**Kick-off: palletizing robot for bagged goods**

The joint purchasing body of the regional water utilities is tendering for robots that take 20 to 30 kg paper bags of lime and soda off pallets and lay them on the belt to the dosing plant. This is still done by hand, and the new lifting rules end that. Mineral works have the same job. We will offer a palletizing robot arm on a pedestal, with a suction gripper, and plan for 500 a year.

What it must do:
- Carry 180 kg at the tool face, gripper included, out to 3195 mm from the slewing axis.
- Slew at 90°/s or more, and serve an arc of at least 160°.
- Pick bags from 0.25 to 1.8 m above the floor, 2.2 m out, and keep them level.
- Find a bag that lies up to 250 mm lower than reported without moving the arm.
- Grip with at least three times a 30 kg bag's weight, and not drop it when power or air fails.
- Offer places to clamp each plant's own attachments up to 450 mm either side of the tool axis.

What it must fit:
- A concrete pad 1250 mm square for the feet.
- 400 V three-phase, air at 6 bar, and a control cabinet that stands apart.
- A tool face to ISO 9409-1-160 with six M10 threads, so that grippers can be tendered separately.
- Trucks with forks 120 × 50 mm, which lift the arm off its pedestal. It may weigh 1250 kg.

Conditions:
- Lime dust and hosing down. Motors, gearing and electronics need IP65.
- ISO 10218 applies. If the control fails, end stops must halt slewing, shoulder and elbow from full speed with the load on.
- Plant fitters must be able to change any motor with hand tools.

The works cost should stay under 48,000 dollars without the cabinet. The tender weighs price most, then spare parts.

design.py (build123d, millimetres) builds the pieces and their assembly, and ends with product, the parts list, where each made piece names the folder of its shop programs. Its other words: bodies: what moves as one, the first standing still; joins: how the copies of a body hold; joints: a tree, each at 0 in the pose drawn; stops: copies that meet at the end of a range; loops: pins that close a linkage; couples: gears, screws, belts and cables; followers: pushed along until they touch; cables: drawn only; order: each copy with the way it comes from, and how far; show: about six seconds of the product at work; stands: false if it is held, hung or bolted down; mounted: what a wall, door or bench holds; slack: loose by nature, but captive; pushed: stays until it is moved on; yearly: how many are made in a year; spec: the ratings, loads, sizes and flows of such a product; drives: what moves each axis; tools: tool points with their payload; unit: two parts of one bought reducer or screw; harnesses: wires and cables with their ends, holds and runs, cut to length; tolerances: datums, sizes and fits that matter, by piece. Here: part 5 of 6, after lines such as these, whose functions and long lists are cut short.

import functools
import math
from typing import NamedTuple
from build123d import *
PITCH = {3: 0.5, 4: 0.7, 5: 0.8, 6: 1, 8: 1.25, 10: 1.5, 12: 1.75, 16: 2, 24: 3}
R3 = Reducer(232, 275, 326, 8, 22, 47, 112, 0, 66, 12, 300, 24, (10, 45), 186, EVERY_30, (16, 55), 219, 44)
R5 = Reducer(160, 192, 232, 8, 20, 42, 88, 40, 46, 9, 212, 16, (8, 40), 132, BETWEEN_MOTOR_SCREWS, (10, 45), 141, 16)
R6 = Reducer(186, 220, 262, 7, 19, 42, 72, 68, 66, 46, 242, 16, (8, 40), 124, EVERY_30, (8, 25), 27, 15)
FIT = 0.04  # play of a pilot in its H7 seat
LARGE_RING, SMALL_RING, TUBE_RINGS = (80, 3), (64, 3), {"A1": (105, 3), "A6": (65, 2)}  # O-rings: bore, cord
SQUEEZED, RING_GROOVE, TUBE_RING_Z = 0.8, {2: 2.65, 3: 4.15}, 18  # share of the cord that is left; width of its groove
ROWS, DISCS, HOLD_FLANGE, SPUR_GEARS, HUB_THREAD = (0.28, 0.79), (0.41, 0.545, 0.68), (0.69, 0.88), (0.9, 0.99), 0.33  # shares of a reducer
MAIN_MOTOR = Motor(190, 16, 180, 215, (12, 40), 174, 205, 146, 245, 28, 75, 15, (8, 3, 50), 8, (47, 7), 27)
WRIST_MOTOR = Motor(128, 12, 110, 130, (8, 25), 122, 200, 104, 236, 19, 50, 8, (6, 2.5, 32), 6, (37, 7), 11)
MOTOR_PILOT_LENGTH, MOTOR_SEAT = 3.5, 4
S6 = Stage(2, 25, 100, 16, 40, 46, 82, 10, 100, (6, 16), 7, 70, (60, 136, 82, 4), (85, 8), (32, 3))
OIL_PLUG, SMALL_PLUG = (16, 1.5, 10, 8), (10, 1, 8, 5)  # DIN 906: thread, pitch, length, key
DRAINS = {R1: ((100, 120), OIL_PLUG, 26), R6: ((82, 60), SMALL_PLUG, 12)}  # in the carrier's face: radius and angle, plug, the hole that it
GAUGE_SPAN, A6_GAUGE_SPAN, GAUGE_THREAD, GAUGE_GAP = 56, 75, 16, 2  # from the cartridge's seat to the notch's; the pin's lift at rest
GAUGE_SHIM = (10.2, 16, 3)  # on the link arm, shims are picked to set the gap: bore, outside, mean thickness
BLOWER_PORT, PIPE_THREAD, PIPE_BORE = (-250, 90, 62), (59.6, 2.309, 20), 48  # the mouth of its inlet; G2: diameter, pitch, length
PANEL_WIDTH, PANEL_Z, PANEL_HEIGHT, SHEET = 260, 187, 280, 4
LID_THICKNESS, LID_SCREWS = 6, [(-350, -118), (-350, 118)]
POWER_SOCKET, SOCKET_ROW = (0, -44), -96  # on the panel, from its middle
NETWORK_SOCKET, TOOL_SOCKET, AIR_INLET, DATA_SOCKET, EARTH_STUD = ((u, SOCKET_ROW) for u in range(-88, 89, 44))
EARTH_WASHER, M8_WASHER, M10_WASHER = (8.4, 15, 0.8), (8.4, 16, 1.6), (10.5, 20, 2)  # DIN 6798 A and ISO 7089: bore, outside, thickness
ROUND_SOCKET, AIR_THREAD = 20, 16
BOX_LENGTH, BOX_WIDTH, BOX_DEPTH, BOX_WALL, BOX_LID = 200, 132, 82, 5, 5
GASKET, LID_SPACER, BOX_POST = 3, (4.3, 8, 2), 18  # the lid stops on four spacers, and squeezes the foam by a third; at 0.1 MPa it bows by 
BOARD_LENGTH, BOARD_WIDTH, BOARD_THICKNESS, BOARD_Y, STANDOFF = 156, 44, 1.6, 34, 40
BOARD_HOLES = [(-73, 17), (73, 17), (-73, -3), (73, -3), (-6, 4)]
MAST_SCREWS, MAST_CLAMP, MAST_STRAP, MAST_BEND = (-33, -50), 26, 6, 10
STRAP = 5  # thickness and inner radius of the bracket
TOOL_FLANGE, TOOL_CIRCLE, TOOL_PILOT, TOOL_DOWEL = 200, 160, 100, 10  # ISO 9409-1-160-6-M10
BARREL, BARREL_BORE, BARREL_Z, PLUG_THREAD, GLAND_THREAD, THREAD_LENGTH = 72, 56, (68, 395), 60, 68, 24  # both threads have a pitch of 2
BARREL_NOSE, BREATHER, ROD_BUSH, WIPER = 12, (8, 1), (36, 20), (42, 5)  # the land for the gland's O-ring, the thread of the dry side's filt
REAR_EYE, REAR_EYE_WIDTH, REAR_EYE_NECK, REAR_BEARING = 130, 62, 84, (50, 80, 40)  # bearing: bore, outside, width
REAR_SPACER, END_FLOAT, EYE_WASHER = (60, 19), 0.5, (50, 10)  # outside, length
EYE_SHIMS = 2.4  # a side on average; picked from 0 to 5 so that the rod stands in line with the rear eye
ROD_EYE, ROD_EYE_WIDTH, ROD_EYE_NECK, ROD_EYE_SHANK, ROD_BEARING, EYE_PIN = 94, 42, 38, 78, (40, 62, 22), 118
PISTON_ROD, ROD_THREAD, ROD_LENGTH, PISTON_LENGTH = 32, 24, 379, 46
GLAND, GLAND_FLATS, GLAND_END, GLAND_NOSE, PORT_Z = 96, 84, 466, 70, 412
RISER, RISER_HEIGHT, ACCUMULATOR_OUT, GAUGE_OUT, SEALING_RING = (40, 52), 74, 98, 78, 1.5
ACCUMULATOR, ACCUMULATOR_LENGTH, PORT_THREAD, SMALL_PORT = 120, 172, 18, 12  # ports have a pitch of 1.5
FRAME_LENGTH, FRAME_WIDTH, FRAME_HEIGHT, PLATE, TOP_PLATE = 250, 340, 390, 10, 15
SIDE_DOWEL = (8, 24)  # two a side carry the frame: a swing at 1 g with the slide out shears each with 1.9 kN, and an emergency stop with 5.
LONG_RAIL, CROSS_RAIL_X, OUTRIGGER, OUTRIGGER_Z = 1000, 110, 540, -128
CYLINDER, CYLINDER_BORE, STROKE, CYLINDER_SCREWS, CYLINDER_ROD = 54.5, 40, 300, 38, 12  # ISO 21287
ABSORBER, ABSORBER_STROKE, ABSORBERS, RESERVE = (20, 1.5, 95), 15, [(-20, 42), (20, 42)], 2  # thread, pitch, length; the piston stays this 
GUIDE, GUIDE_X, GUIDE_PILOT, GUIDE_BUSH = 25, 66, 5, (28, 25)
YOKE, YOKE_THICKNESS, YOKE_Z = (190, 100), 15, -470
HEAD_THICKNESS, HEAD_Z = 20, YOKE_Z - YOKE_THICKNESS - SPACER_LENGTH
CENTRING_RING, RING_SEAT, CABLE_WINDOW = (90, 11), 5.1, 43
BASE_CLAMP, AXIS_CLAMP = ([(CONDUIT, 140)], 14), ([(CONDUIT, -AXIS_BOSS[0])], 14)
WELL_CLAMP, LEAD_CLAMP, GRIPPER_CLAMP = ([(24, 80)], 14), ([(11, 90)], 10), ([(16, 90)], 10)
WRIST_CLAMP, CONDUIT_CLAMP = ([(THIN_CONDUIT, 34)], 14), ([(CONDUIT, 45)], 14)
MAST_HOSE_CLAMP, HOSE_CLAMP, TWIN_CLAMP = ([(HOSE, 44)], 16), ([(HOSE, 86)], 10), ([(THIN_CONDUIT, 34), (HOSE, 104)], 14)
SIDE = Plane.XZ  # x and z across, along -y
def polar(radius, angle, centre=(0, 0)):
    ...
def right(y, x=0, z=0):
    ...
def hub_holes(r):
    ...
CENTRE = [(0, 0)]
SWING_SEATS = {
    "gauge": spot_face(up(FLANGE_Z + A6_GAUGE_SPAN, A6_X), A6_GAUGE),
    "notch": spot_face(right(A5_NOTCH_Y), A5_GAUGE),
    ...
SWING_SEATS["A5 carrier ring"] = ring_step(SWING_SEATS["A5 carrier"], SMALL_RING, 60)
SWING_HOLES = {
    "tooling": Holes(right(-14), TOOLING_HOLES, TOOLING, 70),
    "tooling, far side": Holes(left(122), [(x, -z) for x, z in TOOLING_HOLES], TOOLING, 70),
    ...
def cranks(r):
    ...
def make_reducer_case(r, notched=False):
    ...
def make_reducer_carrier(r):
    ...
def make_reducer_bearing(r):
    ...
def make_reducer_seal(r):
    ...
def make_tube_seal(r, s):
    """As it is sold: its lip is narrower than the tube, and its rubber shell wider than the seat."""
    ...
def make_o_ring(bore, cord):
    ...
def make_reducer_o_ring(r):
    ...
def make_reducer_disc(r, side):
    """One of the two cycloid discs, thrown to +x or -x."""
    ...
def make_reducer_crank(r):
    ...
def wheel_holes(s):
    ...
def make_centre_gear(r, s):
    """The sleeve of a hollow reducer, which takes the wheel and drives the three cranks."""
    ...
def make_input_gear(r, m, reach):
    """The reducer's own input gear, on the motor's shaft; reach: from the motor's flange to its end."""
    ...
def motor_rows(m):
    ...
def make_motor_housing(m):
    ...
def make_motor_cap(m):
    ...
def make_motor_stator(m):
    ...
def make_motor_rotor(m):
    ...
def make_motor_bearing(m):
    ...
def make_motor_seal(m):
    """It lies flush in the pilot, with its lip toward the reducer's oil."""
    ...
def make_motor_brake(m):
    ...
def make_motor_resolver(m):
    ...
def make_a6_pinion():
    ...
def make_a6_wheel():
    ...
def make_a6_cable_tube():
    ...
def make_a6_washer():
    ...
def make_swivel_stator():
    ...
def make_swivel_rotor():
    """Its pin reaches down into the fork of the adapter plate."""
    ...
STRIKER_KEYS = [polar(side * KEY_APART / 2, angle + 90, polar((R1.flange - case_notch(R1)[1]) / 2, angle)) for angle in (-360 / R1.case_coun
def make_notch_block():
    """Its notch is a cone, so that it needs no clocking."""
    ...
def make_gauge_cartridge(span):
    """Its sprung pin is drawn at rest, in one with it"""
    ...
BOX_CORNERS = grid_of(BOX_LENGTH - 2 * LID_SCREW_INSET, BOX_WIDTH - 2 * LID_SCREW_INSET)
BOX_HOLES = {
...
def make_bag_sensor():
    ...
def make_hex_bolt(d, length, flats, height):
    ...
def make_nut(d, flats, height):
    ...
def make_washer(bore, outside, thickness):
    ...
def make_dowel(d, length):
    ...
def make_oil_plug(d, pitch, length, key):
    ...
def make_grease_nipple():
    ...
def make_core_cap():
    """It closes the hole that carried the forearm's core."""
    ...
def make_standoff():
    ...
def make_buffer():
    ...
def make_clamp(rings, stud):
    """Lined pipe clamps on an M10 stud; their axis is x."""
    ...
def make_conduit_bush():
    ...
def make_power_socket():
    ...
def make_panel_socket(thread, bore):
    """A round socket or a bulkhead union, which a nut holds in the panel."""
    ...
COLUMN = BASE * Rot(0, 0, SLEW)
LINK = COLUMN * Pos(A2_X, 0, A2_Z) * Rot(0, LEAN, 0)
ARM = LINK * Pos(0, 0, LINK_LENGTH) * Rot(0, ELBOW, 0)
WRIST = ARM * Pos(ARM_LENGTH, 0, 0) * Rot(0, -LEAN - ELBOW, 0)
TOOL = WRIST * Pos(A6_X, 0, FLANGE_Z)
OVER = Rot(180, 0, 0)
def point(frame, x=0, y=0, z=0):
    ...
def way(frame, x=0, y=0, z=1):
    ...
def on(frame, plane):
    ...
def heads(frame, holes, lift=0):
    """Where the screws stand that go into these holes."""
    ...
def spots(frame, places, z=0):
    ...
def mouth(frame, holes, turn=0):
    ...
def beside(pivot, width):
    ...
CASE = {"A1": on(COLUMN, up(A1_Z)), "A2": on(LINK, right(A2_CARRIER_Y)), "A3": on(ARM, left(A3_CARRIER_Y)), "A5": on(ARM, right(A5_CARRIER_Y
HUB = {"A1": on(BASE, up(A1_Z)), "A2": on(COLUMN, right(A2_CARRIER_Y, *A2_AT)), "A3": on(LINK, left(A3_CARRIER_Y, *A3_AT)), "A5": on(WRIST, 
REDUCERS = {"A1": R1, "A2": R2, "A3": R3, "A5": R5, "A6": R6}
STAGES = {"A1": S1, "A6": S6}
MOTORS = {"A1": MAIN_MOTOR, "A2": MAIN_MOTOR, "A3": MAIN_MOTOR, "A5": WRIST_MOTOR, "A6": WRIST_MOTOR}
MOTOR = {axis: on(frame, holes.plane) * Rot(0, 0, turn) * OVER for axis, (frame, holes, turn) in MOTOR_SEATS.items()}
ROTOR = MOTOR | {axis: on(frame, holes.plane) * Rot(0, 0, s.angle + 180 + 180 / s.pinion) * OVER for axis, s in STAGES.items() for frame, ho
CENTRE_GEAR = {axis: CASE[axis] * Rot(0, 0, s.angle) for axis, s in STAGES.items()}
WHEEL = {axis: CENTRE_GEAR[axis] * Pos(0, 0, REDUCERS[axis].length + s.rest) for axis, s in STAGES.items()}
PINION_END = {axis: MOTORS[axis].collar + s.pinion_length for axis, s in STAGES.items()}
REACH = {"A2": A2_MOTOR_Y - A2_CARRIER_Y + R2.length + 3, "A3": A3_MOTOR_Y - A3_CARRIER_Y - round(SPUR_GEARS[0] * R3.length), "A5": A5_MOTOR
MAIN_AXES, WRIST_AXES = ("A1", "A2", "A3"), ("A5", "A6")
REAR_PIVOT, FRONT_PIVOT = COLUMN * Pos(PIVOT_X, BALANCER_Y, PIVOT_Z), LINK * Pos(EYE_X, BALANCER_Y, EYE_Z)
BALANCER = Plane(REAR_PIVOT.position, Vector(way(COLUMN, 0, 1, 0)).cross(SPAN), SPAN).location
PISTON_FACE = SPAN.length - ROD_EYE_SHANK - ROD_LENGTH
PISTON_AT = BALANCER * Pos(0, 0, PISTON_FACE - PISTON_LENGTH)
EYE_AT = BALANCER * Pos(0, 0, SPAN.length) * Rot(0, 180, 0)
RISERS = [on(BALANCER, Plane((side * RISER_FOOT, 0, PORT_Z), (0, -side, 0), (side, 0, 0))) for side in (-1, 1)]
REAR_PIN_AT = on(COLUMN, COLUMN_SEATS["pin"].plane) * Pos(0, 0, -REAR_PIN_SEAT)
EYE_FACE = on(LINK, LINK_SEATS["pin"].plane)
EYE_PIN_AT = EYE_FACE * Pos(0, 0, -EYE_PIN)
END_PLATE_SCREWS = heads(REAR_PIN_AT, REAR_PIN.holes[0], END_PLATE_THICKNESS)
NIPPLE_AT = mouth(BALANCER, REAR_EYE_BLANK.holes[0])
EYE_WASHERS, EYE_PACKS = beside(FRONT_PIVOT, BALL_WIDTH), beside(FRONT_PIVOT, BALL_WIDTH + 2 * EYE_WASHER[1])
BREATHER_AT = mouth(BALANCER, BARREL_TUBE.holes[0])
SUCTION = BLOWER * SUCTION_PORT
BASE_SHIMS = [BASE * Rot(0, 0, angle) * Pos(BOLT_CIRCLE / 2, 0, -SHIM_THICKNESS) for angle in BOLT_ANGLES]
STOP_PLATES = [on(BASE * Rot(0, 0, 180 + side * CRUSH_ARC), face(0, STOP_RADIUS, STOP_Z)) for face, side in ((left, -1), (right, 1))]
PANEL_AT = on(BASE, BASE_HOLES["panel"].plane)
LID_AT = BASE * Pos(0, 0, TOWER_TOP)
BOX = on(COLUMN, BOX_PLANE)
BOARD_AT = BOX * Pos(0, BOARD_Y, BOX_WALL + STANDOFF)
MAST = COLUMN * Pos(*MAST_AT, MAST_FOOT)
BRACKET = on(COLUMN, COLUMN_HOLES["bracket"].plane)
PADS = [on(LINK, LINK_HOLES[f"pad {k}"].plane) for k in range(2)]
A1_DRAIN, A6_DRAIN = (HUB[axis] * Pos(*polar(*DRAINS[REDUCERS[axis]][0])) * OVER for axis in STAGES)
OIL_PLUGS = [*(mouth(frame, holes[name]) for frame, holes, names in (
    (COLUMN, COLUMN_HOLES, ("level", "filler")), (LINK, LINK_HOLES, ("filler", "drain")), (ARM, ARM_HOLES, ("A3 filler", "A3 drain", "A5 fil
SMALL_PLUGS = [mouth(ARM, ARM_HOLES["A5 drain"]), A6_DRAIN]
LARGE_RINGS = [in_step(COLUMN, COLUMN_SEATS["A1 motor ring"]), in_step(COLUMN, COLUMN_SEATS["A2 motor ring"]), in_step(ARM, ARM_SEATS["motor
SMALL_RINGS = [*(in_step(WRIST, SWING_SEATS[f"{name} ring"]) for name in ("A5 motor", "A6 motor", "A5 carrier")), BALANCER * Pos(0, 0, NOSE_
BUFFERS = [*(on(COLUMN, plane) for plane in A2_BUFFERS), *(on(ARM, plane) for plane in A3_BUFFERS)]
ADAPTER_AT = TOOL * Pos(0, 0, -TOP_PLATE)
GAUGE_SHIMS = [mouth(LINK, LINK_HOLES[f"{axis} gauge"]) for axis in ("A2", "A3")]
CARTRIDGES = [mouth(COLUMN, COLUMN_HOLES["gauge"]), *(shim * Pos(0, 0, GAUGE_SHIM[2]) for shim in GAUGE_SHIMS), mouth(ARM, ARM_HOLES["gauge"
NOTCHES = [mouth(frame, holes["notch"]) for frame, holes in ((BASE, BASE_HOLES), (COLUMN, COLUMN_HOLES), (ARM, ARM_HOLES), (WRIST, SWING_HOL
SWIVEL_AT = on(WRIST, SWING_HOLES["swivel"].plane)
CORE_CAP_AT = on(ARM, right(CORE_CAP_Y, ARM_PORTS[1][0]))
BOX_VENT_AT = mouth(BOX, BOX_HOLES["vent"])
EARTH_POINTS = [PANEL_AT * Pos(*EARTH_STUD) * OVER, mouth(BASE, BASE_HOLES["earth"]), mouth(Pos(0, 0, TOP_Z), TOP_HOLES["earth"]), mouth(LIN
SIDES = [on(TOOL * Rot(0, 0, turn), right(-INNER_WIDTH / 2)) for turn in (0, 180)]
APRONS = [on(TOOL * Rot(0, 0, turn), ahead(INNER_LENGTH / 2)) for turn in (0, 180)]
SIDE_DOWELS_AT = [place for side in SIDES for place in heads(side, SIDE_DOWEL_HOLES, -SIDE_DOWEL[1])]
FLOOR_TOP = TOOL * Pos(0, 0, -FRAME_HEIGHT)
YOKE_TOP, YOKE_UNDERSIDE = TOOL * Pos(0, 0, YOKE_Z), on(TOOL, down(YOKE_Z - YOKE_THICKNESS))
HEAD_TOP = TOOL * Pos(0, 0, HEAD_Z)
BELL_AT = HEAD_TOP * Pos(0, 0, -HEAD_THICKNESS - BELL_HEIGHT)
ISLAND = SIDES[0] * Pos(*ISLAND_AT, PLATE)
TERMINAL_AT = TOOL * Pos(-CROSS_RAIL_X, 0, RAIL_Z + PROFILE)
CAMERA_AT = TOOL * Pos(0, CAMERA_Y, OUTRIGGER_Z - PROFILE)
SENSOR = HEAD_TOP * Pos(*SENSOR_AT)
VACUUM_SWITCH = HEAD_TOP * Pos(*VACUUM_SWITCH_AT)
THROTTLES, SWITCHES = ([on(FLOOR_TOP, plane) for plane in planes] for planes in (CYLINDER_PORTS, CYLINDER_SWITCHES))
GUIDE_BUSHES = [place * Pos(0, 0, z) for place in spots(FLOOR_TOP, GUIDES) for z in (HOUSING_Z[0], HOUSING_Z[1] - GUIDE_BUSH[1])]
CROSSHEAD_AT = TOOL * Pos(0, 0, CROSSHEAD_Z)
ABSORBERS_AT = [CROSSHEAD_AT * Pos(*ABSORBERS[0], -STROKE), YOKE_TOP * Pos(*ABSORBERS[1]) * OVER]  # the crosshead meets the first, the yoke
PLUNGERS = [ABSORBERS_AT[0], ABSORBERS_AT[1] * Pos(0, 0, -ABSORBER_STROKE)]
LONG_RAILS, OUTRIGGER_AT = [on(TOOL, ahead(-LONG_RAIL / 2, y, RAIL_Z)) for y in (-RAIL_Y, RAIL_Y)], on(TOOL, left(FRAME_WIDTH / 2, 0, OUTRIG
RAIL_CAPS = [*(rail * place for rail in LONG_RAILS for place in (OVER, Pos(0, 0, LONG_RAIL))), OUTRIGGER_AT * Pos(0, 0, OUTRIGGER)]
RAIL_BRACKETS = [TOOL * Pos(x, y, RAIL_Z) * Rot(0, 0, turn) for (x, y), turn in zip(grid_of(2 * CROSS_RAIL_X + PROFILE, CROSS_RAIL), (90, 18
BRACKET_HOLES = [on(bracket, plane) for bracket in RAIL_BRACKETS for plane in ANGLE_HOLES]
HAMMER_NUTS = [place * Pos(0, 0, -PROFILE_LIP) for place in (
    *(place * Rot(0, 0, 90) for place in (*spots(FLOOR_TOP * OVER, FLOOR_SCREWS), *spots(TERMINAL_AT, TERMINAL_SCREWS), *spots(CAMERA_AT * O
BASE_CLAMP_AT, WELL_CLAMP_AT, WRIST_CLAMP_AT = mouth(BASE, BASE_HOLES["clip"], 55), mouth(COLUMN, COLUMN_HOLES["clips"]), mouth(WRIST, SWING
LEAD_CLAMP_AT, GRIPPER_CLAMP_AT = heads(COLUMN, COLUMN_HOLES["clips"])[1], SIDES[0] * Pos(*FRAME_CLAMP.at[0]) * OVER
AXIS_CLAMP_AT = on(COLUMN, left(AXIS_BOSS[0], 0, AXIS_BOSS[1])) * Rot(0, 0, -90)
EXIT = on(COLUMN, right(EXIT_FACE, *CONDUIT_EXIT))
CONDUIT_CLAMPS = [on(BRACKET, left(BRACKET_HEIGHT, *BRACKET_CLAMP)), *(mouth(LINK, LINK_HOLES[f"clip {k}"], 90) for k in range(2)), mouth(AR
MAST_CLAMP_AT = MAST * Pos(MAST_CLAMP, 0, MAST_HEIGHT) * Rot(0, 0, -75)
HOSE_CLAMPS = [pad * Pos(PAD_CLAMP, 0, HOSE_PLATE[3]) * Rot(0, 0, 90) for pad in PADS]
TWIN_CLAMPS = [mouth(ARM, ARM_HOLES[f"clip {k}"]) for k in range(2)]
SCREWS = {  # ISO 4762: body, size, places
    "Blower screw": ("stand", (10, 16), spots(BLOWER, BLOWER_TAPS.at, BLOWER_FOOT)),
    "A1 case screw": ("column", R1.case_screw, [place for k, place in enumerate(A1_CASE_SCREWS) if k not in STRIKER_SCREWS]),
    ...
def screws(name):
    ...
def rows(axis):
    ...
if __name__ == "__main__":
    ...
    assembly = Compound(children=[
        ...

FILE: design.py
        CASE["A3"] * make_reducer_case(R3, notched=True),  # A3 case-1
        HUB["A3"] * make_reducer_carrier(R3),  # A3 carrier-1
        *[place * piece for piece in [make_reducer_bearing(R3)] for place in rows("A3")],  # A3 main bearing
        CASE["A3"] * Pos(0, 0, R3.start) * make_reducer_seal(R3),  # A3 oil seal-1
        CASE["A3"] * Pos(0, 0, R3.shoulder + 6) * make_reducer_o_ring(R3),  # A3 O-ring-1
        HUB["A3"] * make_reducer_disc(R3, 1),  # A3 front disc-1
        HUB["A3"] * make_reducer_disc(R3, -1),  # A3 rear disc-1
        *[place * piece for piece in [make_reducer_crank(R3)] for place in spots(HUB["A3"], cranks(R3))],  # A3 crankshaft
        ROTOR["A3"] * make_input_gear(R3, MAIN_MOTOR, REACH["A3"]),  # A3 input gear-1
        *[place * screw for place, screw in screws("A3 shaft screw")],  # A3 shaft screw
        *[place * screw for place, screw in screws("A3 case screw")],  # A3 case screw
        *[place * screw for place, screw in screws("A3 carrier screw")],  # A3 carrier screw
        *[place * screw for place, screw in screws("A3 motor screw")],  # A3 motor screw
        CASE["A5"] * make_reducer_case(R5),  # A5 case-1
        HUB["A5"] * make_reducer_carrier(R5),  # A5 carrier-1
        *[place * piece for piece in [make_reducer_bearing(R5)] for place in rows("A5")],  # A5 main bearing
        CASE["A5"] * Pos(0, 0, R5.start) * make_reducer_seal(R5),  # A5 oil seal-1
        CASE["A5"] * Pos(0, 0, R5.shoulder + 6) * make_reducer_o_ring(R5),  # A5 O-ring-1
        HUB["A5"] * make_reducer_disc(R5, 1),  # A5 front disc-1
        HUB["A5"] * make_reducer_disc(R5, -1),  # A5 rear disc-1
        *[place * piece for piece in [make_reducer_crank(R5)] for place in spots(HUB["A5"], cranks(R5))],  # A5 crankshaft
        ROTOR["A5"] * make_input_gear(R5, WRIST_MOTOR, REACH["A5"]),  # A5 input gear-1
        *[place * screw for place, screw in screws("A5 shaft screw")],  # A5 shaft screw
        *[place * screw for place, screw in screws("A5 case screw")],  # A5 case screw
        *[place * screw for place, screw in screws("A5 carrier screw")],  # A5 carrier screw
        *[place * screw for place, screw in screws("A5 motor screw")],  # A5 motor screw
        CASE["A6"] * make_reducer_case(R6, notched=True),  # A6 case-1
        HUB["A6"] * make_reducer_carrier(R6),  # A6 carrier-1
        *[place * piece for piece in [make_reducer_bearing(R6)] for place in rows("A6")],  # A6 main bearing
        CASE["A6"] * Pos(0, 0, R6.start) * make_reducer_seal(R6),  # A6 oil seal-1
        CASE["A6"] * Pos(0, 0, R6.shoulder + 6) * make_reducer_o_ring(R6),  # A6 O-ring-1
        HUB["A6"] * make_reducer_disc(R6, 1),  # A6 front disc-1
        HUB["A6"] * make_reducer_disc(R6, -1),  # A6 rear disc-1
        *[place * piece for piece in [make_reducer_crank(R6)] for place in spots(HUB["A6"], cranks(R6))],  # A6 crankshaft
        CENTRE_GEAR["A6"] * make_centre_gear(R6, S6),  # A6 centre gear-1
        WHEEL["A6"] * make_a6_wheel(),  # A6 wheel-1
        *[place * screw for place, screw in screws("A6 wheel screw")],  # A6 wheel screw
        ROTOR["A6"] * Pos(0, 0, WRIST_MOTOR.collar) * make_a6_pinion(),  # A6 pinion-1
        ROTOR["A6"] * Pos(0, 0, PINION_END["A6"]) * make_a6_washer(),  # A6 washer-1
        HUB["A6"] * Pos(0, 0, -S6.tube[3]) * make_a6_cable_tube(),  # A6 cable tube-1
        on(WRIST, SWING_SEATS["seal"].plane) * Pos(0, 0, -S6.seal[1]) * make_tube_seal(R6, S6),  # A6 tube seal-1
        HUB["A6"] * Pos(0, 0, TUBE_RING_Z - S6.tube[3]) * make_o_ring(*TUBE_RINGS["A6"]),  # A6 tube O-ring-1
        *[place * piece for piece in [make_o_ring(*LARGE_RING)] for place in LARGE_RINGS],  # Large O-ring
        *[place * piece for piece in [make_o_ring(*SMALL_RING)] for place in SMALL_RINGS],  # Small O-ring
        *[place * screw for place, screw in screws("A6 shaft screw")],  # A6 shaft screw
        *[place * screw for place, screw in screws("A6 case screw")],  # A6 case screw
        *[place * screw for place, screw in screws("A6 carrier screw")],  # A6 carrier screw
        *[place * screw for place, screw in screws("A6 motor screw")],  # A6 motor screw
        SWIVEL_AT * make_swivel_stator(),  # Swivel stator-1
        SWIVEL_AT * make_swivel_rotor(),  # Swivel rotor-1
        *[place * screw for place, screw in screws("Swivel screw")],  # Swivel screw
        *[MOTOR[axis] * piece for piece in [make_motor_housing(MAIN_MOTOR)] for axis in MAIN_AXES],  # Main motor housing
        *[MOTOR[axis] * piece for piece in [make_motor_cap(MAIN_MOTOR)] for axis in MAIN_AXES],  # Main motor cap
        *[MOTOR[axis] * piece for piece in [make_motor_stator(MAIN_MOTOR)] for axis in MAIN_AXES],  # Main motor stator
        *[MOTOR[axis] * piece for piece in [make_motor_brake(MAIN_MOTOR)] for axis in MAIN_AXES],  # Main motor brake
        *[MOTOR[axis] * piece for piece in [make_motor_resolver(MAIN_MOTOR)] for axis in MAIN_AXES],  # Main motor resolver
        *[ROTOR[axis] * piece for piece in [make_motor_rotor(MAIN_MOTOR)] for axis in MAIN_AXES],  # Main motor rotor
        *[MOTOR[axis] * Pos(0, 0, z) * piece for piece in [make_motor_bearing(MAIN_MOTOR)] for axis in MAIN_AXES for z in motor_rows(MAIN_MOTOR)],  # Main motor bearing
        *[MOTOR[axis] * Pos(0, 0, MOTOR_PILOT_LENGTH - MAIN_MOTOR.seal[1]) * piece for piece in [make_motor_seal(MAIN_MOTOR)] for axis in MAIN_AXES],  # Main motor seal
        *[MOTOR[axis] * piece for piece in [make_motor_housing(WRIST_MOTOR)] for axis in WRIST_AXES],  # Wrist motor housing
        *[MOTOR[axis] * piece for piece in [make_motor_cap(WRIST_MOTOR)] for axis in WRIST_AXES],  # Wrist motor cap
        *[MOTOR[axis] * piece for piece in [make_motor_stator(WRIST_MOTOR)] for axis in WRIST_AXES],  # Wrist motor stator
        *[MOTOR[axis] * piece for piece in [make_motor_brake(WRIST_MOTOR)] for axis in WRIST_AXES],  # Wrist motor brake
        *[MOTOR[axis] * piece for piece in [make_motor_resolver(WRIST_MOTOR)] for axis in WRIST_AXES],  # Wrist motor resolver
        *[ROTOR[axis] * piece for piece in [make_motor_rotor(WRIST_MOTOR)] for axis in WRIST_AXES],  # Wrist motor rotor
        *[MOTOR[axis] * Pos(0, 0, z) * piece for piece in [make_motor_bearing(WRIST_MOTOR)] for axis in WRIST_AXES for z in motor_rows(WRIST_MOTOR)],  # Wrist motor bearing
        *[MOTOR[axis] * Pos(0, 0, MOTOR_PILOT_LENGTH - WRIST_MOTOR.seal[1]) * piece for piece in [make_motor_seal(WRIST_MOTOR)] for axis in WRIST_AXES],  # Wrist motor seal
        *[place * piece for piece in [make_oil_plug(*OIL_PLUG)] for place in OIL_PLUGS],  # Oil plug
        *[place * piece for piece in [make_oil_plug(*SMALL_PLUG)] for place in SMALL_PLUGS],  # Small plug
        CORE_CAP_AT * make_core_cap(),  # Core cap-1
        *[place * piece for piece in [make_buffer()] for place in BUFFERS],  # Buffer
        *[place * piece for piece in [make_gauge_cartridge(GAUGE_SPAN)] for place in CARTRIDGES],  # Gauge cartridge
        *[place * piece for piece in [make_washer(*GAUGE_SHIM)] for place in GAUGE_SHIMS],  # Gauge shim
        mouth(WRIST, SWING_HOLES["gauge"]) * make_gauge_cartridge(A6_GAUGE_SPAN),  # Long gauge cartridge-1
        *[place * piece for piece in [make_notch_block()] for place in NOTCHES],  # Notch block
        BALANCER * make_rear_eye(),  # Rear eye-1
        BALANCER * make_barrel(),  # Barrel-1
        BALANCER * Pos(0, 0, BARREL_Z[0]) * make_lock_nut(),  # Lock nut-1
        BREATHER_AT * make_breather(),  # Breather-1
        NIPPLE_AT * make_grease_nipple(),  # Grease nipple-1
        BALANCER * make_gland(),  # Gland-1
        BALANCER * Pos(0, 0, BUSH_Z) * make_washer(PISTON_ROD, ROD_BUSH[0] + 0.06, ROD_BUSH[1]),  # Rod bush-1
        BALANCER * Pos(0, 0, ROD_SEAL_Z + 1) * make_u_cup(*ROD_SEAL),  # Rod seal-1
        BALANCER * Pos(0, 0, GLAND_END - WIPER[1]) * make_wiper(),  # Wiper-1
        BALANCER * Pos(0, 0, GLAND_END) * make_boot(),  # Boot-1
        *[place * piece for piece in [make_riser()] for place in RISERS],  # Riser
        *[place * piece for piece in [make_washer(PORT_THREAD + 0.2, 24, SEALING_RING)] for place in [riser * Pos(0, 0, z) for z in (-SEALING_RING, RISER_HEIGHT) for riser in RISERS]],  # Sealing ring
        *[place * piece for piece in [make_hollow_screw()] for place in [riser * Pos(0, 0, RISER_HEIGHT + SEALING_RING) for riser in RISERS]],  # Hollow screw
        *[place * piece for piece in [make_accumulator()] for place in [mouth(riser, RISER_HOLES["accumulator"]) for riser in RISERS]],  # Accumulator
        mouth(RISERS[0], RISER_HOLES["gauge"]) * make_gauge(),  # Gauge-1
        mouth(RISERS[0], RISER_HOLES["gauge"], 90) * make_gauge_dial(),  # Gauge dial-1
        mouth(RISERS[0], RISER_HOLES["gauge"], 117) * make_gauge_needle(),  # Gauge needle-1
        mouth(RISERS[1], RISER_HOLES["gauge"]) * make_stud_fitting(SMALL_PORT, 17, 12),  # Rupture disc-1
        mouth(BALANCER, GLAND_HOLES["filling"]) * make_stud_fitting(SMALL_PORT, 17, 32),  # Filling valve-1
        mouth(BALANCER, GLAND_HOLES["filling"]) * make_valve_cap(),  # Valve cap-1
        BALANCER * Pos(0, 0, PISTON_FACE) * make_piston_rod(),  # Piston rod-1
        PISTON_AT * make_piston(),  # Piston-1
        PISTON_AT * Pos(0, 0, PISTON_SEAL_Z + PISTON_SEAL[2]) * OVER * make_u_cup(*PISTON_SEAL),  # Piston seal-1
        EYE_AT * make_rod_eye(),  # Rod eye-1
        on(BALANCER, SIDE) * make_outer_ring(*REAR_BEARING),  # Rear outer ring-1
        on(REAR_PIVOT, SIDE) * make_inner_ring(*REAR_BEARING),  # Rear inner ring-1
        on(EYE_AT, SIDE) * make_ball_seat(),  # Front outer ring-1
        on(FRONT_PIVOT, SIDE) * make_ball_ring(),  # Front inner ring-1
        REAR_PIN_AT * make_rear_pin(),  # Rear pin-1
        *[place * screw for place, screw in screws("Pin screw")],  # Pin screw
        REAR_PIN_AT * Pos(0, 0, REAR_PIN_LENGTH) * make_end_plate(),  # End plate-1
        beside(REAR_PIVOT, REAR_BEARING[2])[1] * make_rear_spacer(),  # Rear spacer-1
        *[place * piece for piece in [make_eye_washer()] for place in EYE_WASHERS],  # Eye washer
        *[place * piece for piece in [make_washer(ROD_BEARING[0] + 0.2, EYE_WASHER[0], EYE_SHIMS)] for place in EYE_PACKS],  # Eye shim
        *[place * piece for piece in [make_washer(*M10_WASHER)] for place in END_PLATE_SCREWS],  # End plate washer
        *[place * Pos(0, 0, M10_WASHER[2]) * piece for piece in [make_hex_bolt(10, 25, 16, 6.4)] for place in END_PLATE_SCREWS],  # End plate screw
        EYE_PIN_AT * make_eye_pin(),  # Eye pin-1
        EYE_FACE * make_keeper(),  # Keeper-1
        *[place * screw for place, screw in screws("Keeper screw")],  # Keeper screw
        PANEL_AT * make_connector_panel(),  # Connector panel-1
        *[place * screw for place, screw in screws("Panel screw")],  # Panel screw
        PANEL_AT * Pos(*POWER_SOCKET, SHEET) * make_power_socket(),  # Motor socket-1
        *[place * screw for place, screw in screws("Socket screw")],  # Socket screw
        *[place * piece for piece in [make_panel_socket(ROUND_SOCKET, 19)] for place in spots(PANEL_AT, (DATA_SOCKET, TOOL_SOCKET), SHEET)],  # Signal socket
        PANEL_AT * Pos(*NETWORK_SOCKET, SHEET) * make_panel_socket(ROUND_SOCKET, 12),  # Network socket-1
        *[place * piece for piece in [make_nut(ROUND_SOCKET, 26, 5)] for place in spots(PANEL_AT, (DATA_SOCKET, TOOL_SOCKET, NETWORK_SOCKET), -5)],  # Socket nut
        PANEL_AT * Pos(*AIR_INLET, SHEET) * make_panel_socket(AIR_THREAD, 8),  # Air inlet-1
        PANEL_AT * Pos(*AIR_INLET, -5) * make_nut(AIR_THREAD, 22, 5),  # Inlet nut-1
        *[place * screw for place, screw in screws("Earth screw")],  # Earth screw
        *[PANEL_AT * Pos(*EARTH_STUD, SHEET + z) * piece for piece in [make_nut(8, 13, 6.8)] for z in (0, 6.8)],  # Earth nut
        *[place * piece for piece in [make_washer(*EARTH_WASHER)] for place in EARTH_POINTS],  # Earth washer
        *[place * screw for place, screw in screws("Bonding screw")],  # Bonding screw
        *[place * screw for place, screw in screws("Link bonding screw")],  # Link bonding screw
        LID_AT * make_junction_lid(),  # Junction lid-1
        *[place * screw for place, screw in screws("Lid screw")],  # Lid screw
        *[place * piece for piece in [make_washer(*M8_WASHER)] for place in spots(LID_AT, LID_SCREWS, LID_THICKNESS)],  # Lid washer
        BOX * make_resolver_box(),  # Resolver box-1
        *[place * screw for place, screw in screws("Box screw")],  # Box screw
        *[place * piece for piece in [make_standoff()] for place in spots(BOARD_AT, BOARD_HOLES, -STANDOFF)],  # Standoff
        BOARD_AT * make_resolver_board(),  # Resolver board-1
        *[place * screw for place, screw in screws("Board screw")],  # Board screw
        BOX * make_entry_seal(),  # Entry seal-1
        BOX * Pos(0, 0, BOX_WALL) * make_screen_rail(),  # Screen rail-1
        *[place * screw for place, screw in screws("Screen rail screw")],  # Screen rail screw
        BOX_VENT_AT * make_stud_fitting(12, 17, 12, 6),  # Box vent-1
        BOX * Pos(0, 0, BOX_DEPTH) * make_lid_gasket(),  # Lid gasket-1
        *[place * piece for piece in [make_washer(*LID_SPACER)] for place in heads(BOX, BOX_HOLES["lid"])],  # Lid spacer
        BOX * Pos(0, 0, BOX_DEPTH + LID_SPACER[2]) * make_resolver_box_lid(),  # Resolver box lid-1
        *[place * screw for place, screw in screws("Box lid screw")],  # Box lid screw
        MAST * make_mast(),  # Mast-1
        *[place * screw for place, screw in screws("Mast screw")],  # Mast screw
        BRACKET * make_conduit_bracket(),  # Conduit bracket-1
        *[place * screw for place, screw in screws("Bracket screw")],  # Bracket screw
        *[place * piece for piece in [make_hose_plate()] for place in PADS],  # Hose plate
        *[place * screw for place, screw in screws("Hose plate screw")],  # Hose plate screw
        BASE_CLAMP_AT * make_clamp(*BASE_CLAMP),  # Base clamp-1
        AXIS_CLAMP_AT * make_clamp(*AXIS_CLAMP),  # Axis clamp-1
        WELL_CLAMP_AT * make_clamp(*WELL_CLAMP),  # Well clamp-1
        WRIST_CLAMP_AT * make_clamp(*WRIST_CLAMP),  # Wrist clamp-1
        LEAD_CLAMP_AT * make_clamp(*LEAD_CLAMP),  # Lead clamp-1
        GRIPPER_CLAMP_AT * make_clamp(*GRIPPER_CLAMP),  # Gripper clamp-1
        EXIT * make_conduit_bush(),  # Conduit bush-1
        *[place * piece for piece in [make_clamp(*CONDUIT_CLAMP)] for place in CONDUIT_CLAMPS],  # Conduit clamp

        MAST_CLAMP_AT * make_clamp(*MAST_HOSE_CLAMP),  # Mast clamp-1
        *[place * piece for piece in [make_clamp(*HOSE_CLAMP)] for place in HOSE_CLAMPS],  # Hose clamp
        *[place * piece for piece in [make_clamp(*TWIN_CLAMP)] for place in TWIN_CLAMPS],  # Twin clamp
        *[place * piece for piece in [make_nut(10, 16, 8.4)] for place in [clamp * Pos(0, 0, -strap - 8.4) for clamp, strap in ((CONDUIT_CLAMPS[0], STRAP), (MAST_CLAMP_AT, MAST_STRAP))]],  # Clamp nut
        TOOL * Pos(0, 0, -RING_SEAT) * make_centring_ring(),  # Centring ring-1
        TOOL * Pos(TOOL_CIRCLE / 2, 0, -10) * make_dowel(TOOL_DOWEL, 20),  # Tool dowel-1
        ADAPTER_AT * make_adapter_plate(),  # Adapter plate-1
        *[place * screw for place, screw in screws("Flange screw")],  # Flange screw
        *[place * piece for piece in [make_side_plate()] for place in SIDES],  # Side plate
        *[place * screw for place, screw in screws("Side plate screw")],  # Side plate screw
        *[place * piece for piece in [make_dowel(*SIDE_DOWEL)] for place in SIDE_DOWELS_AT],  # Side dowel
        *[place * piece for piece in [make_apron()] for place in APRONS],  # Apron
        *[place * screw for place, screw in screws("Apron screw")],  # Apron screw
        *[place * screw for place, screw in screws("Corner screw")],  # Corner screw
        *[place * piece for piece in [make_long_rail()] for place in LONG_RAILS],  # Long rail
        *[place * piece for piece in [make_cross_rail()] for place in [on(TOOL, right(CROSS_RAIL / 2, x, RAIL_Z)) for x in (-CROSS_RAIL_X, CROSS_RAIL_X)]],  # Cross rail
        *[place * screw for place, screw in screws("Rail screw")],  # Rail screw
        *[place * piece for piece in [make_rail_bracket()] for place in RAIL_BRACKETS],  # Rail bracket
        *[place * screw for place, screw in screws("Rail bracket screw")],  # Rail bracket screw
        *[place * piece for piece in [make_rail_cap()] for place in RAIL_CAPS],  # Rail cap
        OUTRIGGER_AT * make_outrigger(),  # Outrigger-1
        *[place * screw for place, screw in screws("Outrigger screw")],  # Outrigger screw
        *[place * piece for piece in [make_hammer_nut()] for place in HAMMER_NUTS],  # Hammer nut
        FLOOR_TOP * Pos(0, 0, -TOP_PLATE) * make_floor_plate(),  # Floor plate-1
        *[place * screw for place, screw in screws("Floor screw")],  # Floor screw
        FLOOR_TOP * make_cylinder_body(),  # Air cylinder-1
        FLOOR_TOP * make_cylinder_rod(),  # Air cylinder rod-1
        *[place * screw for place, screw in screws("Cylinder screw")],  # Cylinder screw
        *[place * piece for piece in [make_throttle()] for place in THROTTLES],  # Throttle
        *[place * piece for piece in [make_absorber()] for place in ABSORBERS_AT],  # Shock absorber
        *[place * piece for piece in [make_absorber_plunger()] for place in PLUNGERS],  # Absorber plunger
        *[place * piece for piece in [make_nut(ABSORBER[0], 30, 10)] for place in spots(FLOOR_TOP, ABSORBERS, -TOP_PLATE - 10)],  # Absorber nut
        *[place * piece for piece in [make_guide_housing()] for place in spots(FLOOR_TOP, GUIDES)],  # Guide housing
        *[place * piece for piece in [make_washer(GUIDE + FIT, GUIDE_BUSH[0] + 0.06, GUIDE_BUSH[1])] for place in GUIDE_BUSHES],  # Guide bush
        *[place * screw for place, screw in screws("Bush screw")],  # Bush screw
        ISLAND * make_valve_island(),  # Valve island-1
        *[place * screw for place, screw in screws("Island screw")],  # Island screw
        TERMINAL_AT * make_terminal_box(),  # Terminal box-1
        *[place * screw for place, screw in screws("Terminal screw")],  # Terminal screw
        CAMERA_AT * make_camera(),  # Camera-1
        *[place * screw for place, screw in screws("Camera screw")],  # Camera screw
        *[place * piece for piece in [make_guide_rod()] for place in spots(YOKE_TOP, GUIDES, -GUIDE_PILOT)],  # Guide rod
        *[place * screw for place, screw in screws("Guide screw")],  # Guide screw
        CROSSHEAD_AT * make_crosshead(),  # Crosshead-1
        *[place * screw for place, screw in screws("Crosshead screw")],  # Crosshead screw
        YOKE_TOP * make_coupler(),  # Coupler-1
        *[place * screw for place, screw in screws("Coupler screw")],  # Coupler screw
        YOKE_TOP * Pos(0, 0, -YOKE_THICKNESS) * make_yoke(),  # Yoke-1
        *[place * piece for piece in [make_spacer()] for place in spots(HEAD_TOP, SPACERS)],  # Spacer
        *[place * screw for place, screw in screws("Spacer screw")],  # Spacer screw
        HEAD_TOP * Pos(0, 0, -HEAD_THICKNESS) * make_head_plate(),  # Head plate-1
        BELL_AT * make_bell(),  # Bell-1
        *[place * screw for place, screw in screws("Bell screw")],  # Bell screw
        BELL_AT * make_screen(),  # Screen-1
        BELL_AT * make_suction_lip(),  # Suction lip-1
        HEAD_TOP * make_vacuum_valve(),  # Vacuum valve-1
        HEAD_TOP * make_valve_actuator(),  # Valve actuator-1
        *[place * screw for place, screw in screws("Valve screw")],  # Valve screw
        SENSOR * make_bag_sensor(),  # Bag sensor-1
        *[place * screw for place, screw in screws("Sensor screw")],  # Sensor screw
        VACUUM_SWITCH * make_vacuum_switch(),  # Vacuum switch-1
    ])


# ---------------------------------------------------------------- the product
ORANGE, DARK, BLACK, GREY_BLUE, BRIGHT = "#ee5a1c paint", "#2e2c2e paint", "#1b1b1d paint", "#8fa3b0 paint", "anodised aluminium"
S235, AL6061, A356, IRON, GEAR_STEEL, CRMO, C45 = "mild steel S235", "aluminium 6061-T6", "aluminium A356", "ductile iron", "case-hardening steel 16MnCr5", "alloy steel 42CrMo4", "steel C45"


def each(name, last=1, first=1):
    return [f"{name}-{k}" for k in range(first, last + 1)]


def ones(*names):
    return [f"{name}-1" for name in names]


def thread(male, d, pitch, start, end):
    return {"male": male, "d": d, "pitch": pitch, "from": list(start), "to": list(end)}


def taps(d, places, start, end):
    return [thread(False, d, PITCH[d], (*at, start), (*at, end)) for at in places]


def stud(d, length, pitch=0):
    return [thread(True, d, pitch or PITCH[d], (0, 0, 0), (0, 0, -length))]


def pipe_threads(*sockets):
    d, pitch, deep = PIPE_THREAD
    return stud(d, deep, pitch) + [thread(False, d, pitch, (0, 0, z), (0, 0, z - deep - 4)) for z in sockets]


def made(material, finish, *names):
    return {name: {"folder": name.lower().replace(" ", "_"), "material": material, "finish": finish} for name in names}


def bought(name, material, finish, grams=None, threads=None):
    return {"bought": name, "material": material, "finish": finish} | ({"grams": round(grams)} if grams else {}) | ({"threads": threads} if threads else {})


def planned(t):
    """The threads of a turned piece that another made piece screws into."""
    return [thread(male, d, pitch, (0, 0, start), (0, 0, end)) for male, d, pitch, start, end in t.threads] + [
        thread(False, h.d, h.lead, h.plane.origin, h.plane.origin - h.plane.z_dir * h.depth) for h in t.holes if h.d == ROD_THREAD]


def reducer_pieces(axis):
    r, s = REDUCERS[axis], STAGES.get(axis)
    name = f"cycloidal reducer, flange {r.flange}, ratio {r.ratio}{', hollow' if s else ''}"
    shares = {"case": 0.27, "carrier": 0.42 if s else 0.41, "main bearing": 0.02, "front disc": 0.085, "rear disc": 0.085, "crankshaft": 0.012 if s else 0.027, "centre gear" if s else "input gear": 0.04 if s else 0.012}
    parts = {f"{axis} {part}": bought(name, "steel", ORANGE if part == "case" else "ground steel", 1000 * r.kg * share) for part, share in shares.items()}
    parts[f"{axis} carrier"]["threads"] = taps(r.hub_screw[0], hub_holes(r), 0, round(HUB_THREAD * r.length))
    if s:
        at, (d, pitch, length, _) = polar(*DRAINS[r][0]), DRAINS[r][1]
        parts[f"{axis} carrier"]["threads"].append(thread(False, d, pitch, (*at, 0), (*at, length + 2)))
        parts[f"{axis} centre gear"]["threads"] = taps(s.screw[0], wheel_holes(s), r.length + s.rest, r.length)
    return parts | {f"{axis} {part}": bought(name, "rubber", "black rubber") for part in ("oil seal", "O-ring")}


def motor_pieces(size, m, name):
    parts = {"housing": ("aluminium", BLACK, 0.19), "cap": ("aluminium", BLACK, 0.02), "stator": ("steel and copper", "copper", 0.42), "rotor": ("steel", "ground steel", 0.22), "brake": ("steel", "zinc steel", 0.12),
             "resolver": ("steel and copper", "copper", 0.01), "bearing": ("steel", "ground steel", 0.01)}
    pieces = {f"{size} motor {part}": bought(name, material, finish, 1000 * m.kg * share) for part, (material, finish, share) in parts.items()}
    pieces[f"{size} motor rotor"]["threads"] = taps(m.end_screw, CENTRE, m.shaft_length, m.shaft_length - 24)
    return pieces | {f"{size} motor seal": bought(name, "rubber", "black rubber")}


def clamp(name, sizes):
    return bought(f"{name}, lined, on an M10 stud", "steel", "zinc steel", threads=stud(10, sizes[1]))


def case_side(axis):
    return [*ones(f"{axis} case", f"{axis} oil seal", f"{axis} O-ring"), *each(f"{axis} main bearing", 2)]


def carrier_side(axis):
    return [*ones(f"{axis} carrier", f"{axis} front disc", f"{axis} rear disc"), *each(f"{axis} crankshaft", 3)]


def motor_copy(axis, part):
    size, axes = ("Main", MAIN_AXES) if axis in MAIN_AXES else ("Wrist", WRIST_AXES)
    k = axes.index(axis) + 1
    return each(f"{size} motor bearing", 2 * k, 2 * k - 1) if part == "bearing" else [f"{size} motor {part}-{k}"]


def motor_ring(axis):
    return f"Large O-ring-{MAIN_AXES.index(axis) + 1}" if axis in MAIN_AXES else f"Small O-ring-{WRIST_AXES.index(axis) + 1}"


def stator_side(axis):
    return [copy for part in ("housing", "cap", "stator", "brake", "resolver", "bearing", "seal") for copy in motor_copy(axis, part)]


def put(copies, frame=Pos(), towards=(0, 0, 1), travel=300):
    return {"put": [copies] if isinstance(copies, str) else copies, "from": way(frame, *towards), "travel": travel}


def shift(frame, *by):
    return [round(b - a, 3) for a, b in zip(point(frame), point(frame, *by))]


def first(*copies):
    return {"put": list(copies)}


def group(name, *steps):
    return {"group": name, "steps": list(steps)}


def stretched(copy):
    return {"put": [copy], "in_place": "opened"}


def screwed(name, places=None, travel=30, start=1):
    """A step for each way that these copies come from, each along its own axis."""
    places, travel = (places, travel) if places else (SCREWS[name][2], SCREWS[name][1][1] + 2 + 220 * ("motor" in name))
    ways = {}
    for k, place in enumerate(places, start):
        ways.setdefault(tuple(round(v, 3) + 0.0 for v in way(place)), []).append((f"{name}-{k}", place))
    return [put([copy for copy, _ in copies], copies[0][1], travel=travel) for copies in ways.values()]


def slid_in(along, travel):
    """The rail brackets' hammer nuts whose grooves run this way, each from the nearer end of its rail."""
    line, start = Vector(way(TOOL, *along)), len(HAMMER_NUTS) - len(BRACKET_HOLES) + 1
    nuts = {f"Hammer nut-{k}": (place.position - TOOL.position).dot(line) for k, place in enumerate(BRACKET_HOLES, start) if abs(Vector(way(place, *AHEAD)).dot(line)) > 0.5}
    return [put([nut for nut, out in nuts.items() if out * side > 0], TOOL, [side * v for v in along], travel) for side in (1, -1)]


def reducer_steps(axis):
    """The reducer goes into the housing that carries its case."""
    unit = case_side(axis) + carrier_side(axis)
    if axis in STAGES:
        steps = [put(f"{axis} tube seal-1", CASE[axis], DOWN), group(f"{axis} gearing", first(*unit, f"{axis} centre gear-1"), put(f"{axis} wheel-1"), *screwed(f"{axis} wheel screw")), put(f"@{axis} gearing", CASE[axis], DOWN)]
        return [*steps, *screwed(f"{axis} case screw"), group(f"{axis} tube", first(f"{axis} cable tube-1"), stretched(f"{axis} tube O-ring-1")), put(f"@{axis} tube", CASE[axis], DOWN)]
    return [put(unit, CASE[axis], DOWN), *screwed(f"{axis} case screw")]


def motor_steps(axis):
    gears = [put(f"{axis} {part}-1", ROTOR[axis], travel=100) for part in (("pinion", "washer") if axis in STAGES else ("input gear",))]
    motor = group(f"{axis} motor", first(*stator_side(axis), *motor_copy(axis, "rotor")), *gears, *screwed(f"{axis} shaft screw"))
    return [motor, put(motor_ring(axis), MOTOR[axis], DOWN, 20), put(f"@{axis} motor", MOTOR[axis], DOWN, 520), *screwed(f"{axis} motor screw")]


def hinge(name, base, moves, frame, limits=None, towards=(0, 0, 1)):
    return {"name": name, "type": "hinge", "on": base, "moves": moves, "at": point(frame), "axis": way(frame, *towards)} | ({"range": limits} if limits else {})


def slide(name, base, moves, frame, limits, towards=(0, 0, 1)):
    return hinge(name, base, moves, frame, limits, towards) | {"type": "slide"}


def drive(axis, rated, peak, speed):
    return {"joint": axis, "by": motor_copy(axis, "stator") + motor_copy(axis, "rotor"), "rated": rated, "peak": peak, "speed": speed, "brake": True}


def pose(a1, a2, a3, a6=0):
    """The controller keeps the flange level."""
    return {"A1": a1, "A2": a2, "A3": a3, "A5": -a2 - a3, "A6": a6}


UP, DOWN, LEFT, RIGHT, AHEAD, BEHIND = (0, 0, 1), (0, 0, -1), (0, 1, 0), (0, -1, 0), (1, 0, 0), (-1, 0, 0)
AIR_CYLINDER = f"double-acting compact pneumatic cylinder to ISO 21287, bore {CYLINDER_BORE}, stroke {STROKE + 2 * RESERVE}, with two magnetic switches 24 V DC, IP65, and their leads, G1/8 ports, 754 N at 6 bar"
SHOCK_ABSORBER = f"self-compensating shock absorber M20x1.5 with stop collar and return spring, stroke {ABSORBER_STROKE}, 58 J"
SWIVEL_NAME = "slip ring and rotary union in one: 5 rings 24 V 2 A, gigabit Ethernet, one air passage 10 bar, IP65"
GAUGE_NAME, VACUUM_VALVE = "back-entry pressure gauge 63, 0 to 400 bar, M12x1.5 stud with its seal", "3/2 vacuum valve DN50, normally open, air piloted, with flange seal"
REAR_BEARING_NAME, ROD_BEARING_NAME = "sealed full-complement roller bearing SL04 5010-PP, 50 x 80 x 40", "sealed maintenance-free spherical plain bearing GE40-UK-2RS, 40 x 62 x 28"
BODIES = {
    "stand": ["Base-1"],
    "drag stop": ["Crush tube-1", *each("Stop plate", 2)],
    "column": [*ones("Column", "A1 tube seal", "Rear pin", "Rear inner ring", "End plate", "Resolver box", "Resolver board", "Resolver box lid", "Mast", "Mast clamp", "Conduit bracket", "Conduit clamp", "Gauge cartridge"),
               *case_side("A1"), *carrier_side("A2"), *stator_side("A1"), *stator_side("A2"), *each("Buffer", 2), *each("Standoff", len(BOARD_HOLES)), *each("Clamp nut", 2), *ones("Well clamp", "Axis clamp", "Lead clamp", "Conduit bush"),
               *ones("Lid gasket", "Entry seal", "Screen rail", "Box vent", "Rear spacer", "Striker"), *each("Large O-ring", 2), "Large O-ring-4", *each("Oil plug", 2), "Notch block-2",
               *each("End plate washer", 2), *each("End plate screw", 2), *each("Striker dowel", len(STRIKER_KEYS)), *each("Lid spacer", len(BOX_CORNERS))],
    "link arm": [*ones("Link arm", "Eye pin", "Front inner ring", "Keeper"), *case_side("A2"), *carrier_side("A3"), *each("Hose plate", 2), *each("Hose clamp", 2), *each("Conduit clamp", 3, 2), *each("Oil plug", 4, 3),
                 *each("Gauge cartridge", 3, 2), *each("Gauge shim", 2), *each("Eye washer", 2), *each("Eye shim", 2), "Earth washer-4"],
    "forearm": [*ones("Forearm", "Small plug", "Core cap"), *case_side("A3"), *case_side("A5"), *stator_side("A3"), *each("Buffer", 4, 3), *each("Oil plug", 7, 5), *each("Twin clamp", 2), "Conduit clamp-4", "Large O-ring-3",
                "Gauge cartridge-4", "Notch block-3"],
    "wrist": [*ones("Swing frame", "A6 tube seal", "Wrist clamp", "Swivel stator", "Long gauge cartridge"), *carrier_side("A5"), *case_side("A6"), *stator_side("A5"), *stator_side("A6"), *each("Oil plug", 9, 8),
              *each("Small O-ring", 3), "Notch block-4"],
    "tool": [*ones("Tool flange", "A6 cable tube", "A6 tube O-ring", "Swivel rotor", "Centring ring", "Tool dowel", "Adapter plate", "Outrigger", "Floor plate", "Air cylinder", "Valve island", "Terminal box", "Camera", "Gripper clamp"),
             *carrier_side("A6"), *(copy for name in ("Side plate", "Apron", "Long rail", "Cross rail", "Guide housing", "Throttle", "Shock absorber", "Absorber nut") for copy in each(name, 2)),
             *each("Guide bush", 4), *each("Side dowel", len(SIDE_DOWELS_AT)), *each("Rail bracket", 4), *each("Rail cap", len(RAIL_CAPS)), *each("Hammer nut", len(HAMMER_NUTS)), "Small plug-2", "Notch block-5"],
    "head": [*ones("Air cylinder rod", "Coupler", "Yoke", "Crosshead", "Head plate", "Bell", "Screen", "Suction lip", "Vacuum valve", "Valve actuator", "Bag sensor", "Vacuum switch"), *each("Guide rod", 2), *each("Spacer", 4)],
    "down plunger": ["Absorber plunger-1"], "up plunger": ["Absorber plunger-2"],
    "balancer": [*ones("Rear eye", "Rear outer ring", "Lock nut", "Barrel", "Gland", "Rod bush", "Rod seal", "Wiper", "Boot", "Gauge", "Gauge dial", "Gauge needle", "Rupture disc", "Filling valve", "Valve cap", "Breather", "Grease nipple"),
                 *each("Riser", 2), *each("Hollow screw", 2), *each("Accumulator", 2), *each("Sealing ring", 4), "Small O-ring-4"],
    "balancer rod": ones("Piston rod", "Piston", "Piston seal", "Rod eye", "Front outer ring"),
    **{f"{axis} rotor": motor_copy(axis, "rotor") + (ones(f"{axis} pinion", f"{axis} washer") if axis in STAGES else ones(f"{axis} input gear")) for axis in MOTORS},
    **{f"{axis} wheel": ones(f"{axis} centre gear", f"{axis} wheel") for axis in STAGES}}
for name, (body, _, places) in SCREWS.items():
    BODIES[body] += each(name, len(places))

# Screws and the balancer's threads are set with locking compound
# Piston, barrel, eyes, fittings, studs and the cylinder's rod are screwed in where the steps push them, and the balancer is charged once it is pinned
ORDER = [
    first(*each("Pedestal foot", 4)), put(each("Pedestal leg", 4)), *(put(rail, travel=700) for rail in each("Pedestal rail", 8)), put("Pedestal top-1"),
    group("blower", first("Stool top-1"), put(each("Stool leg", 4), towards=DOWN), put("Blower-1"), *screwed("Blower screw"), *(put(unit, SUCTION, travel=30) for unit in ones("Relief valve", "Check valve", "Filter"))),
    put("@blower", towards=DOWN, travel=900), put(ones("Base dowel", "Sword pin")), put(each("Base shim", len(BASE_SHIMS)), travel=20),
    group("drag stop", first("Crush tube-1"), *(put(f"Stop plate-{k}", place, DOWN, 20) for k, place in enumerate(STOP_PLATES, 1))),
    group("base", first("Base-1"), put("@drag stop", travel=130), put("Notch block-1", travel=20)), group("striker", first("Striker-1"), put(each("Striker dowel", len(STRIKER_KEYS)), travel=30)),
    group("foot", first("Column-1"), put("Rear pin-1", REAR_PIN_AT, travel=100), *screwed("Pin screw"), put("Notch block-2", NOTCHES[1], travel=20), *reducer_steps("A1"), put("@striker", towards=DOWN, travel=60), *screwed("Striker screw"),
          put("Oil plug-10", A1_DRAIN, travel=20), put("@base", towards=DOWN, travel=400), *screwed("A1 carrier screw"), put("Base clamp-1", towards=DOWN)),
    put("@foot"), put(each("Base washer", 8), travel=20), put(each("Base bolt", 8), travel=70), stretched("Flinger-1"),
    *({"put": [copy], "path": [shift(COLUMN, *out), shift(COLUMN, *aside), [0, 0, 400]]} for copy, out, aside in (
        ("Well clamp-1", (0, 0, 20), (0, 70, 0)), ("Lead clamp-1", (0, 0, 40), (-170, 0, 0)), ("Axis clamp-1", (0, 20, 0), (-120, 0, 0)))), put("Conduit bush-1", EXIT, travel=40),
    *motor_steps("A1"), *screwed("Oil plug", OIL_PLUGS[:2], 20), put("Gauge cartridge-1", CARTRIDGES[0], travel=50), *screwed("Buffer", BUFFERS[:2]),
    group("link", first("Link arm-1"), {"put": ["Conduit clamp-2"], "path": [shift(LINK, 0, -100, 0), shift(LINK, 0, 0, -600)]},
          {"put": ["Conduit clamp-3"], "path": [shift(LINK, 0, -70, 0), shift(LINK, 0, 0, 200), shift(LINK, 0, -300, 0)]}, *reducer_steps("A2"), *screwed("Oil plug", OIL_PLUGS[2:4], 20, 3),
          *screwed("Gauge shim", GAUGE_SHIMS), *screwed("Gauge cartridge", CARTRIDGES[1:3], 55, 2), put("Earth washer-4", EARTH_POINTS[3], travel=20), *screwed("Link bonding screw")),
    put("Large O-ring-4", LARGE_RINGS[3], travel=20), put("@link", LINK, RIGHT, 400), *screwed("A2 carrier screw"), *motor_steps("A2"),
    group("arm", first("Forearm-1"), put("Notch block-3", NOTCHES[2], travel=20), put("Core cap-1", CORE_CAP_AT, travel=20), *reducer_steps("A3"), *reducer_steps("A5"), *screwed("Oil plug", OIL_PLUGS[4:7], start=5),
          put("Small plug-1", SMALL_PLUGS[0], travel=20), put("Gauge cartridge-4", CARTRIDGES[3], travel=50), *screwed("Buffer", BUFFERS[2:], start=3)),
    put("@arm", ARM, LEFT, 400), *screwed("A3 carrier screw"), *motor_steps("A3"),
    group("wrist", first("Swing frame-1"), put("Notch block-4", NOTCHES[3], travel=20), *reducer_steps("A6"), put("Small plug-2", A6_DRAIN, travel=20), put("Tool flange-1", towards=DOWN), *screwed("A6 carrier screw"), *motor_steps("A6"),
          *screwed("Oil plug", OIL_PLUGS[7:9], 20, 8), put("Long gauge cartridge-1", travel=75), put(ones("Swivel stator", "Swivel rotor"), travel=200), *screwed("Swivel screw"), put("Small O-ring-3", SMALL_RINGS[2], travel=20)),
    put("@wrist", WRIST, LEFT, 400), *screwed("A5 carrier screw"), *motor_steps("A5"),
    group("balancer", first("Gland-1"), put("Rod bush-1", BALANCER, DOWN, 100), stretched("Rod seal-1"), put("Wiper-1", BALANCER, UP, 20), stretched("Small O-ring-4"),
          group("piston", first("Piston rod-1"), put("Piston-1", BALANCER, DOWN, 50), stretched("Piston seal-1")), put("@piston", BALANCER, DOWN, 500), put("Barrel-1", BALANCER, DOWN, 400),
          group("rear eye", first("Rear eye-1"), put("Lock nut-1", BALANCER, UP, 50), put("Grease nipple-1", NIPPLE_AT, travel=10)), put("@rear eye", BALANCER, DOWN, 50), put("Breather-1", BREATHER_AT, travel=10),
          put("Boot-1", BALANCER, UP, 150), put("Rod eye-1", BALANCER, UP, 50), put(ones("Rear outer ring", "Rear inner ring"), BALANCER, RIGHT, 100), put(ones("Front outer ring", "Front inner ring"), BALANCER, RIGHT, 100),
          *screwed("Eye washer", EYE_WASHERS), *screwed("Eye shim", EYE_PACKS), *screwed("Sealing ring", RISERS), *screwed("Riser", RISERS), *screwed("Sealing ring", RISERS, start=3), *screwed("Hollow screw", RISERS, 100),
          put(ones("Gauge", "Gauge dial", "Gauge needle"), BALANCER, RIGHT, 30), put("Rupture disc-1", BALANCER, LEFT, 30), put(ones("Filling valve", "Valve cap"), BALANCER, RIGHT, 30)),
    put("@balancer", COLUMN, RIGHT) | {"turn": {"at": point(REAR_PIVOT), "axis": way(COLUMN, *LEFT), "angle": 12}},  # it slides on its pin hanging down, and is swung up into the fork
    put("Rear spacer-1", REAR_PIN_AT, travel=30), put("End plate-1", REAR_PIN_AT, travel=30), *screwed("End plate washer", END_PLATE_SCREWS), *screwed("End plate screw", END_PLATE_SCREWS),
    put("Eye pin-1", EYE_FACE, travel=130), put("Keeper-1", EYE_FACE, travel=30), *screwed("Keeper screw"),
    {"put": each("Accumulator", 2), "path": [shift(BALANCER, 0, 0, -50), shift(BALANCER, 0, -400, 0)]},
    group("box", first("Resolver box-1"), put("Box vent-1", BOX_VENT_AT, travel=10)), put("@box", BOX, travel=150), *screwed("Box screw"), put("Entry seal-1", BOX, travel=100), put("Screen rail-1", BOX, travel=100),
    *screwed("Screen rail screw"), put(each("Standoff", len(BOARD_HOLES)), BOX, travel=100), put("Resolver board-1", BOX, travel=100), *screwed("Board screw"),
    group("bracket", first("Conduit bracket-1"), put("Conduit clamp-1", travel=30), put("Clamp nut-1", towards=DOWN, travel=30)), put("@bracket", BRACKET, travel=150), *screwed("Bracket screw"),
    group("mast", first("Mast-1"), put("Mast clamp-1", travel=30), put("Clamp nut-2", towards=DOWN, travel=30)), put("@mast"), *screwed("Mast screw"),
    *screwed("Hose plate", PADS), *screwed("Hose plate screw"), *screwed("Hose clamp", HOSE_CLAMPS), *screwed("Twin clamp", TWIN_CLAMPS), put("Conduit clamp-4", travel=30), put("Wrist clamp-1", travel=30),
    put("Centring ring-1", towards=DOWN, travel=30), put("Tool dowel-1", towards=DOWN, travel=30),
    group("adapter", first("Adapter plate-1"), put("Notch block-5", travel=20)), put("@adapter", towards=DOWN, travel=30), *screwed("Flange screw"),
    *(group(f"guide {k}", first(f"Guide housing-{k}"), put(f"Guide bush-{2 * k - 1}", towards=DOWN, travel=30), put(f"Guide bush-{2 * k}", travel=30)) for k in (1, 2)),
    group("yoke", first("Yoke-1"), put(each("Guide rod", 2), travel=40), *screwed("Guide screw")),
    group("slide", first("Floor plate-1"), put("@guide 1", travel=90), put("@guide 2", travel=90), *screwed("Bush screw"), put(ones("Air cylinder", "Air cylinder rod"), travel=80), *screwed("Cylinder screw"),
          *screwed("Throttle", THROTTLES), *(put([f"Shock absorber-{k}", f"Absorber plunger-{k}"], place, travel=70) for k, place in enumerate(ABSORBERS_AT, 1)),
          put(each("Absorber nut", 2), towards=DOWN, travel=80), put("Coupler-1", towards=DOWN, travel=30), put("@yoke", towards=DOWN, travel=450), *screwed("Coupler screw"), put("Crosshead-1", travel=30), *screwed("Crosshead screw"),
          put(each("Cross rail", 2), travel=80), put(["Hammer nut-1", "Hammer nut-3", "Hammer nut-6"], TOOL, LEFT, 60), put(["Hammer nut-2", "Hammer nut-4", "Hammer nut-5"], TOOL, RIGHT, 60), *slid_in(LEFT, 40), *screwed("Floor screw"),
          put("Terminal box-1", travel=60), *screwed("Terminal screw"), put("Long rail-1", TOOL, RIGHT, 40), put("Long rail-2", TOOL, LEFT, 40), *slid_in(AHEAD, 400), put(each("Rail bracket", 4), towards=DOWN, travel=80),
          *screwed("Rail bracket screw"), *screwed("Side plate", SIDES), *screwed("Rail screw"),
          put("Outrigger-1", TOOL, LEFT, 40), *screwed("Outrigger screw"), put(each("Hammer nut", 8, 7), TOOL, LEFT, 500), put("Camera-1", towards=DOWN, travel=40), *screwed("Camera screw"), *screwed("Rail cap", RAIL_CAPS),
          put("Gripper clamp-1", GRIPPER_CLAMP_AT, travel=12), put("Valve island-1", ISLAND, travel=40), *screwed("Island screw")),
    put("@slide", towards=DOWN, travel=100), *screwed("Side plate screw"), *screwed("Side dowel", SIDE_DOWELS_AT), *screwed("Apron", APRONS), *screwed("Apron screw"), *screwed("Corner screw"),
    group("head", first("Head plate-1"), put("Bell-1", towards=DOWN, travel=40), *screwed("Bell screw"), put(ones("Vacuum valve", "Valve actuator"), travel=120), *screwed("Valve screw"), put("Bag sensor-1", travel=80),
          *screwed("Sensor screw"), put("Vacuum switch-1", travel=20), put(each("Spacer", 4), travel=40)),
    put("@head", towards=DOWN, travel=400), *screwed("Spacer screw"), put("Screen-1", towards=DOWN, travel=40), put("Suction lip-1", towards=DOWN, travel=40),
    *screwed("Earth washer", EARTH_POINTS[1:3], 20, 2), *screwed("Bonding screw"),
    group("panel", first("Connector panel-1"), put([*ones("Motor socket", "Network socket", "Air inlet"), *each("Signal socket", 2)], PANEL_AT, travel=40), put([*each("Socket nut", 3), "Inlet nut-1"], PANEL_AT, DOWN, 30),
          *screwed("Socket screw"), put("Earth washer-1", EARTH_POINTS[0], travel=20), *screwed("Earth screw"), *(put(nut, PANEL_AT, travel=20) for nut in each("Earth nut", 2))),
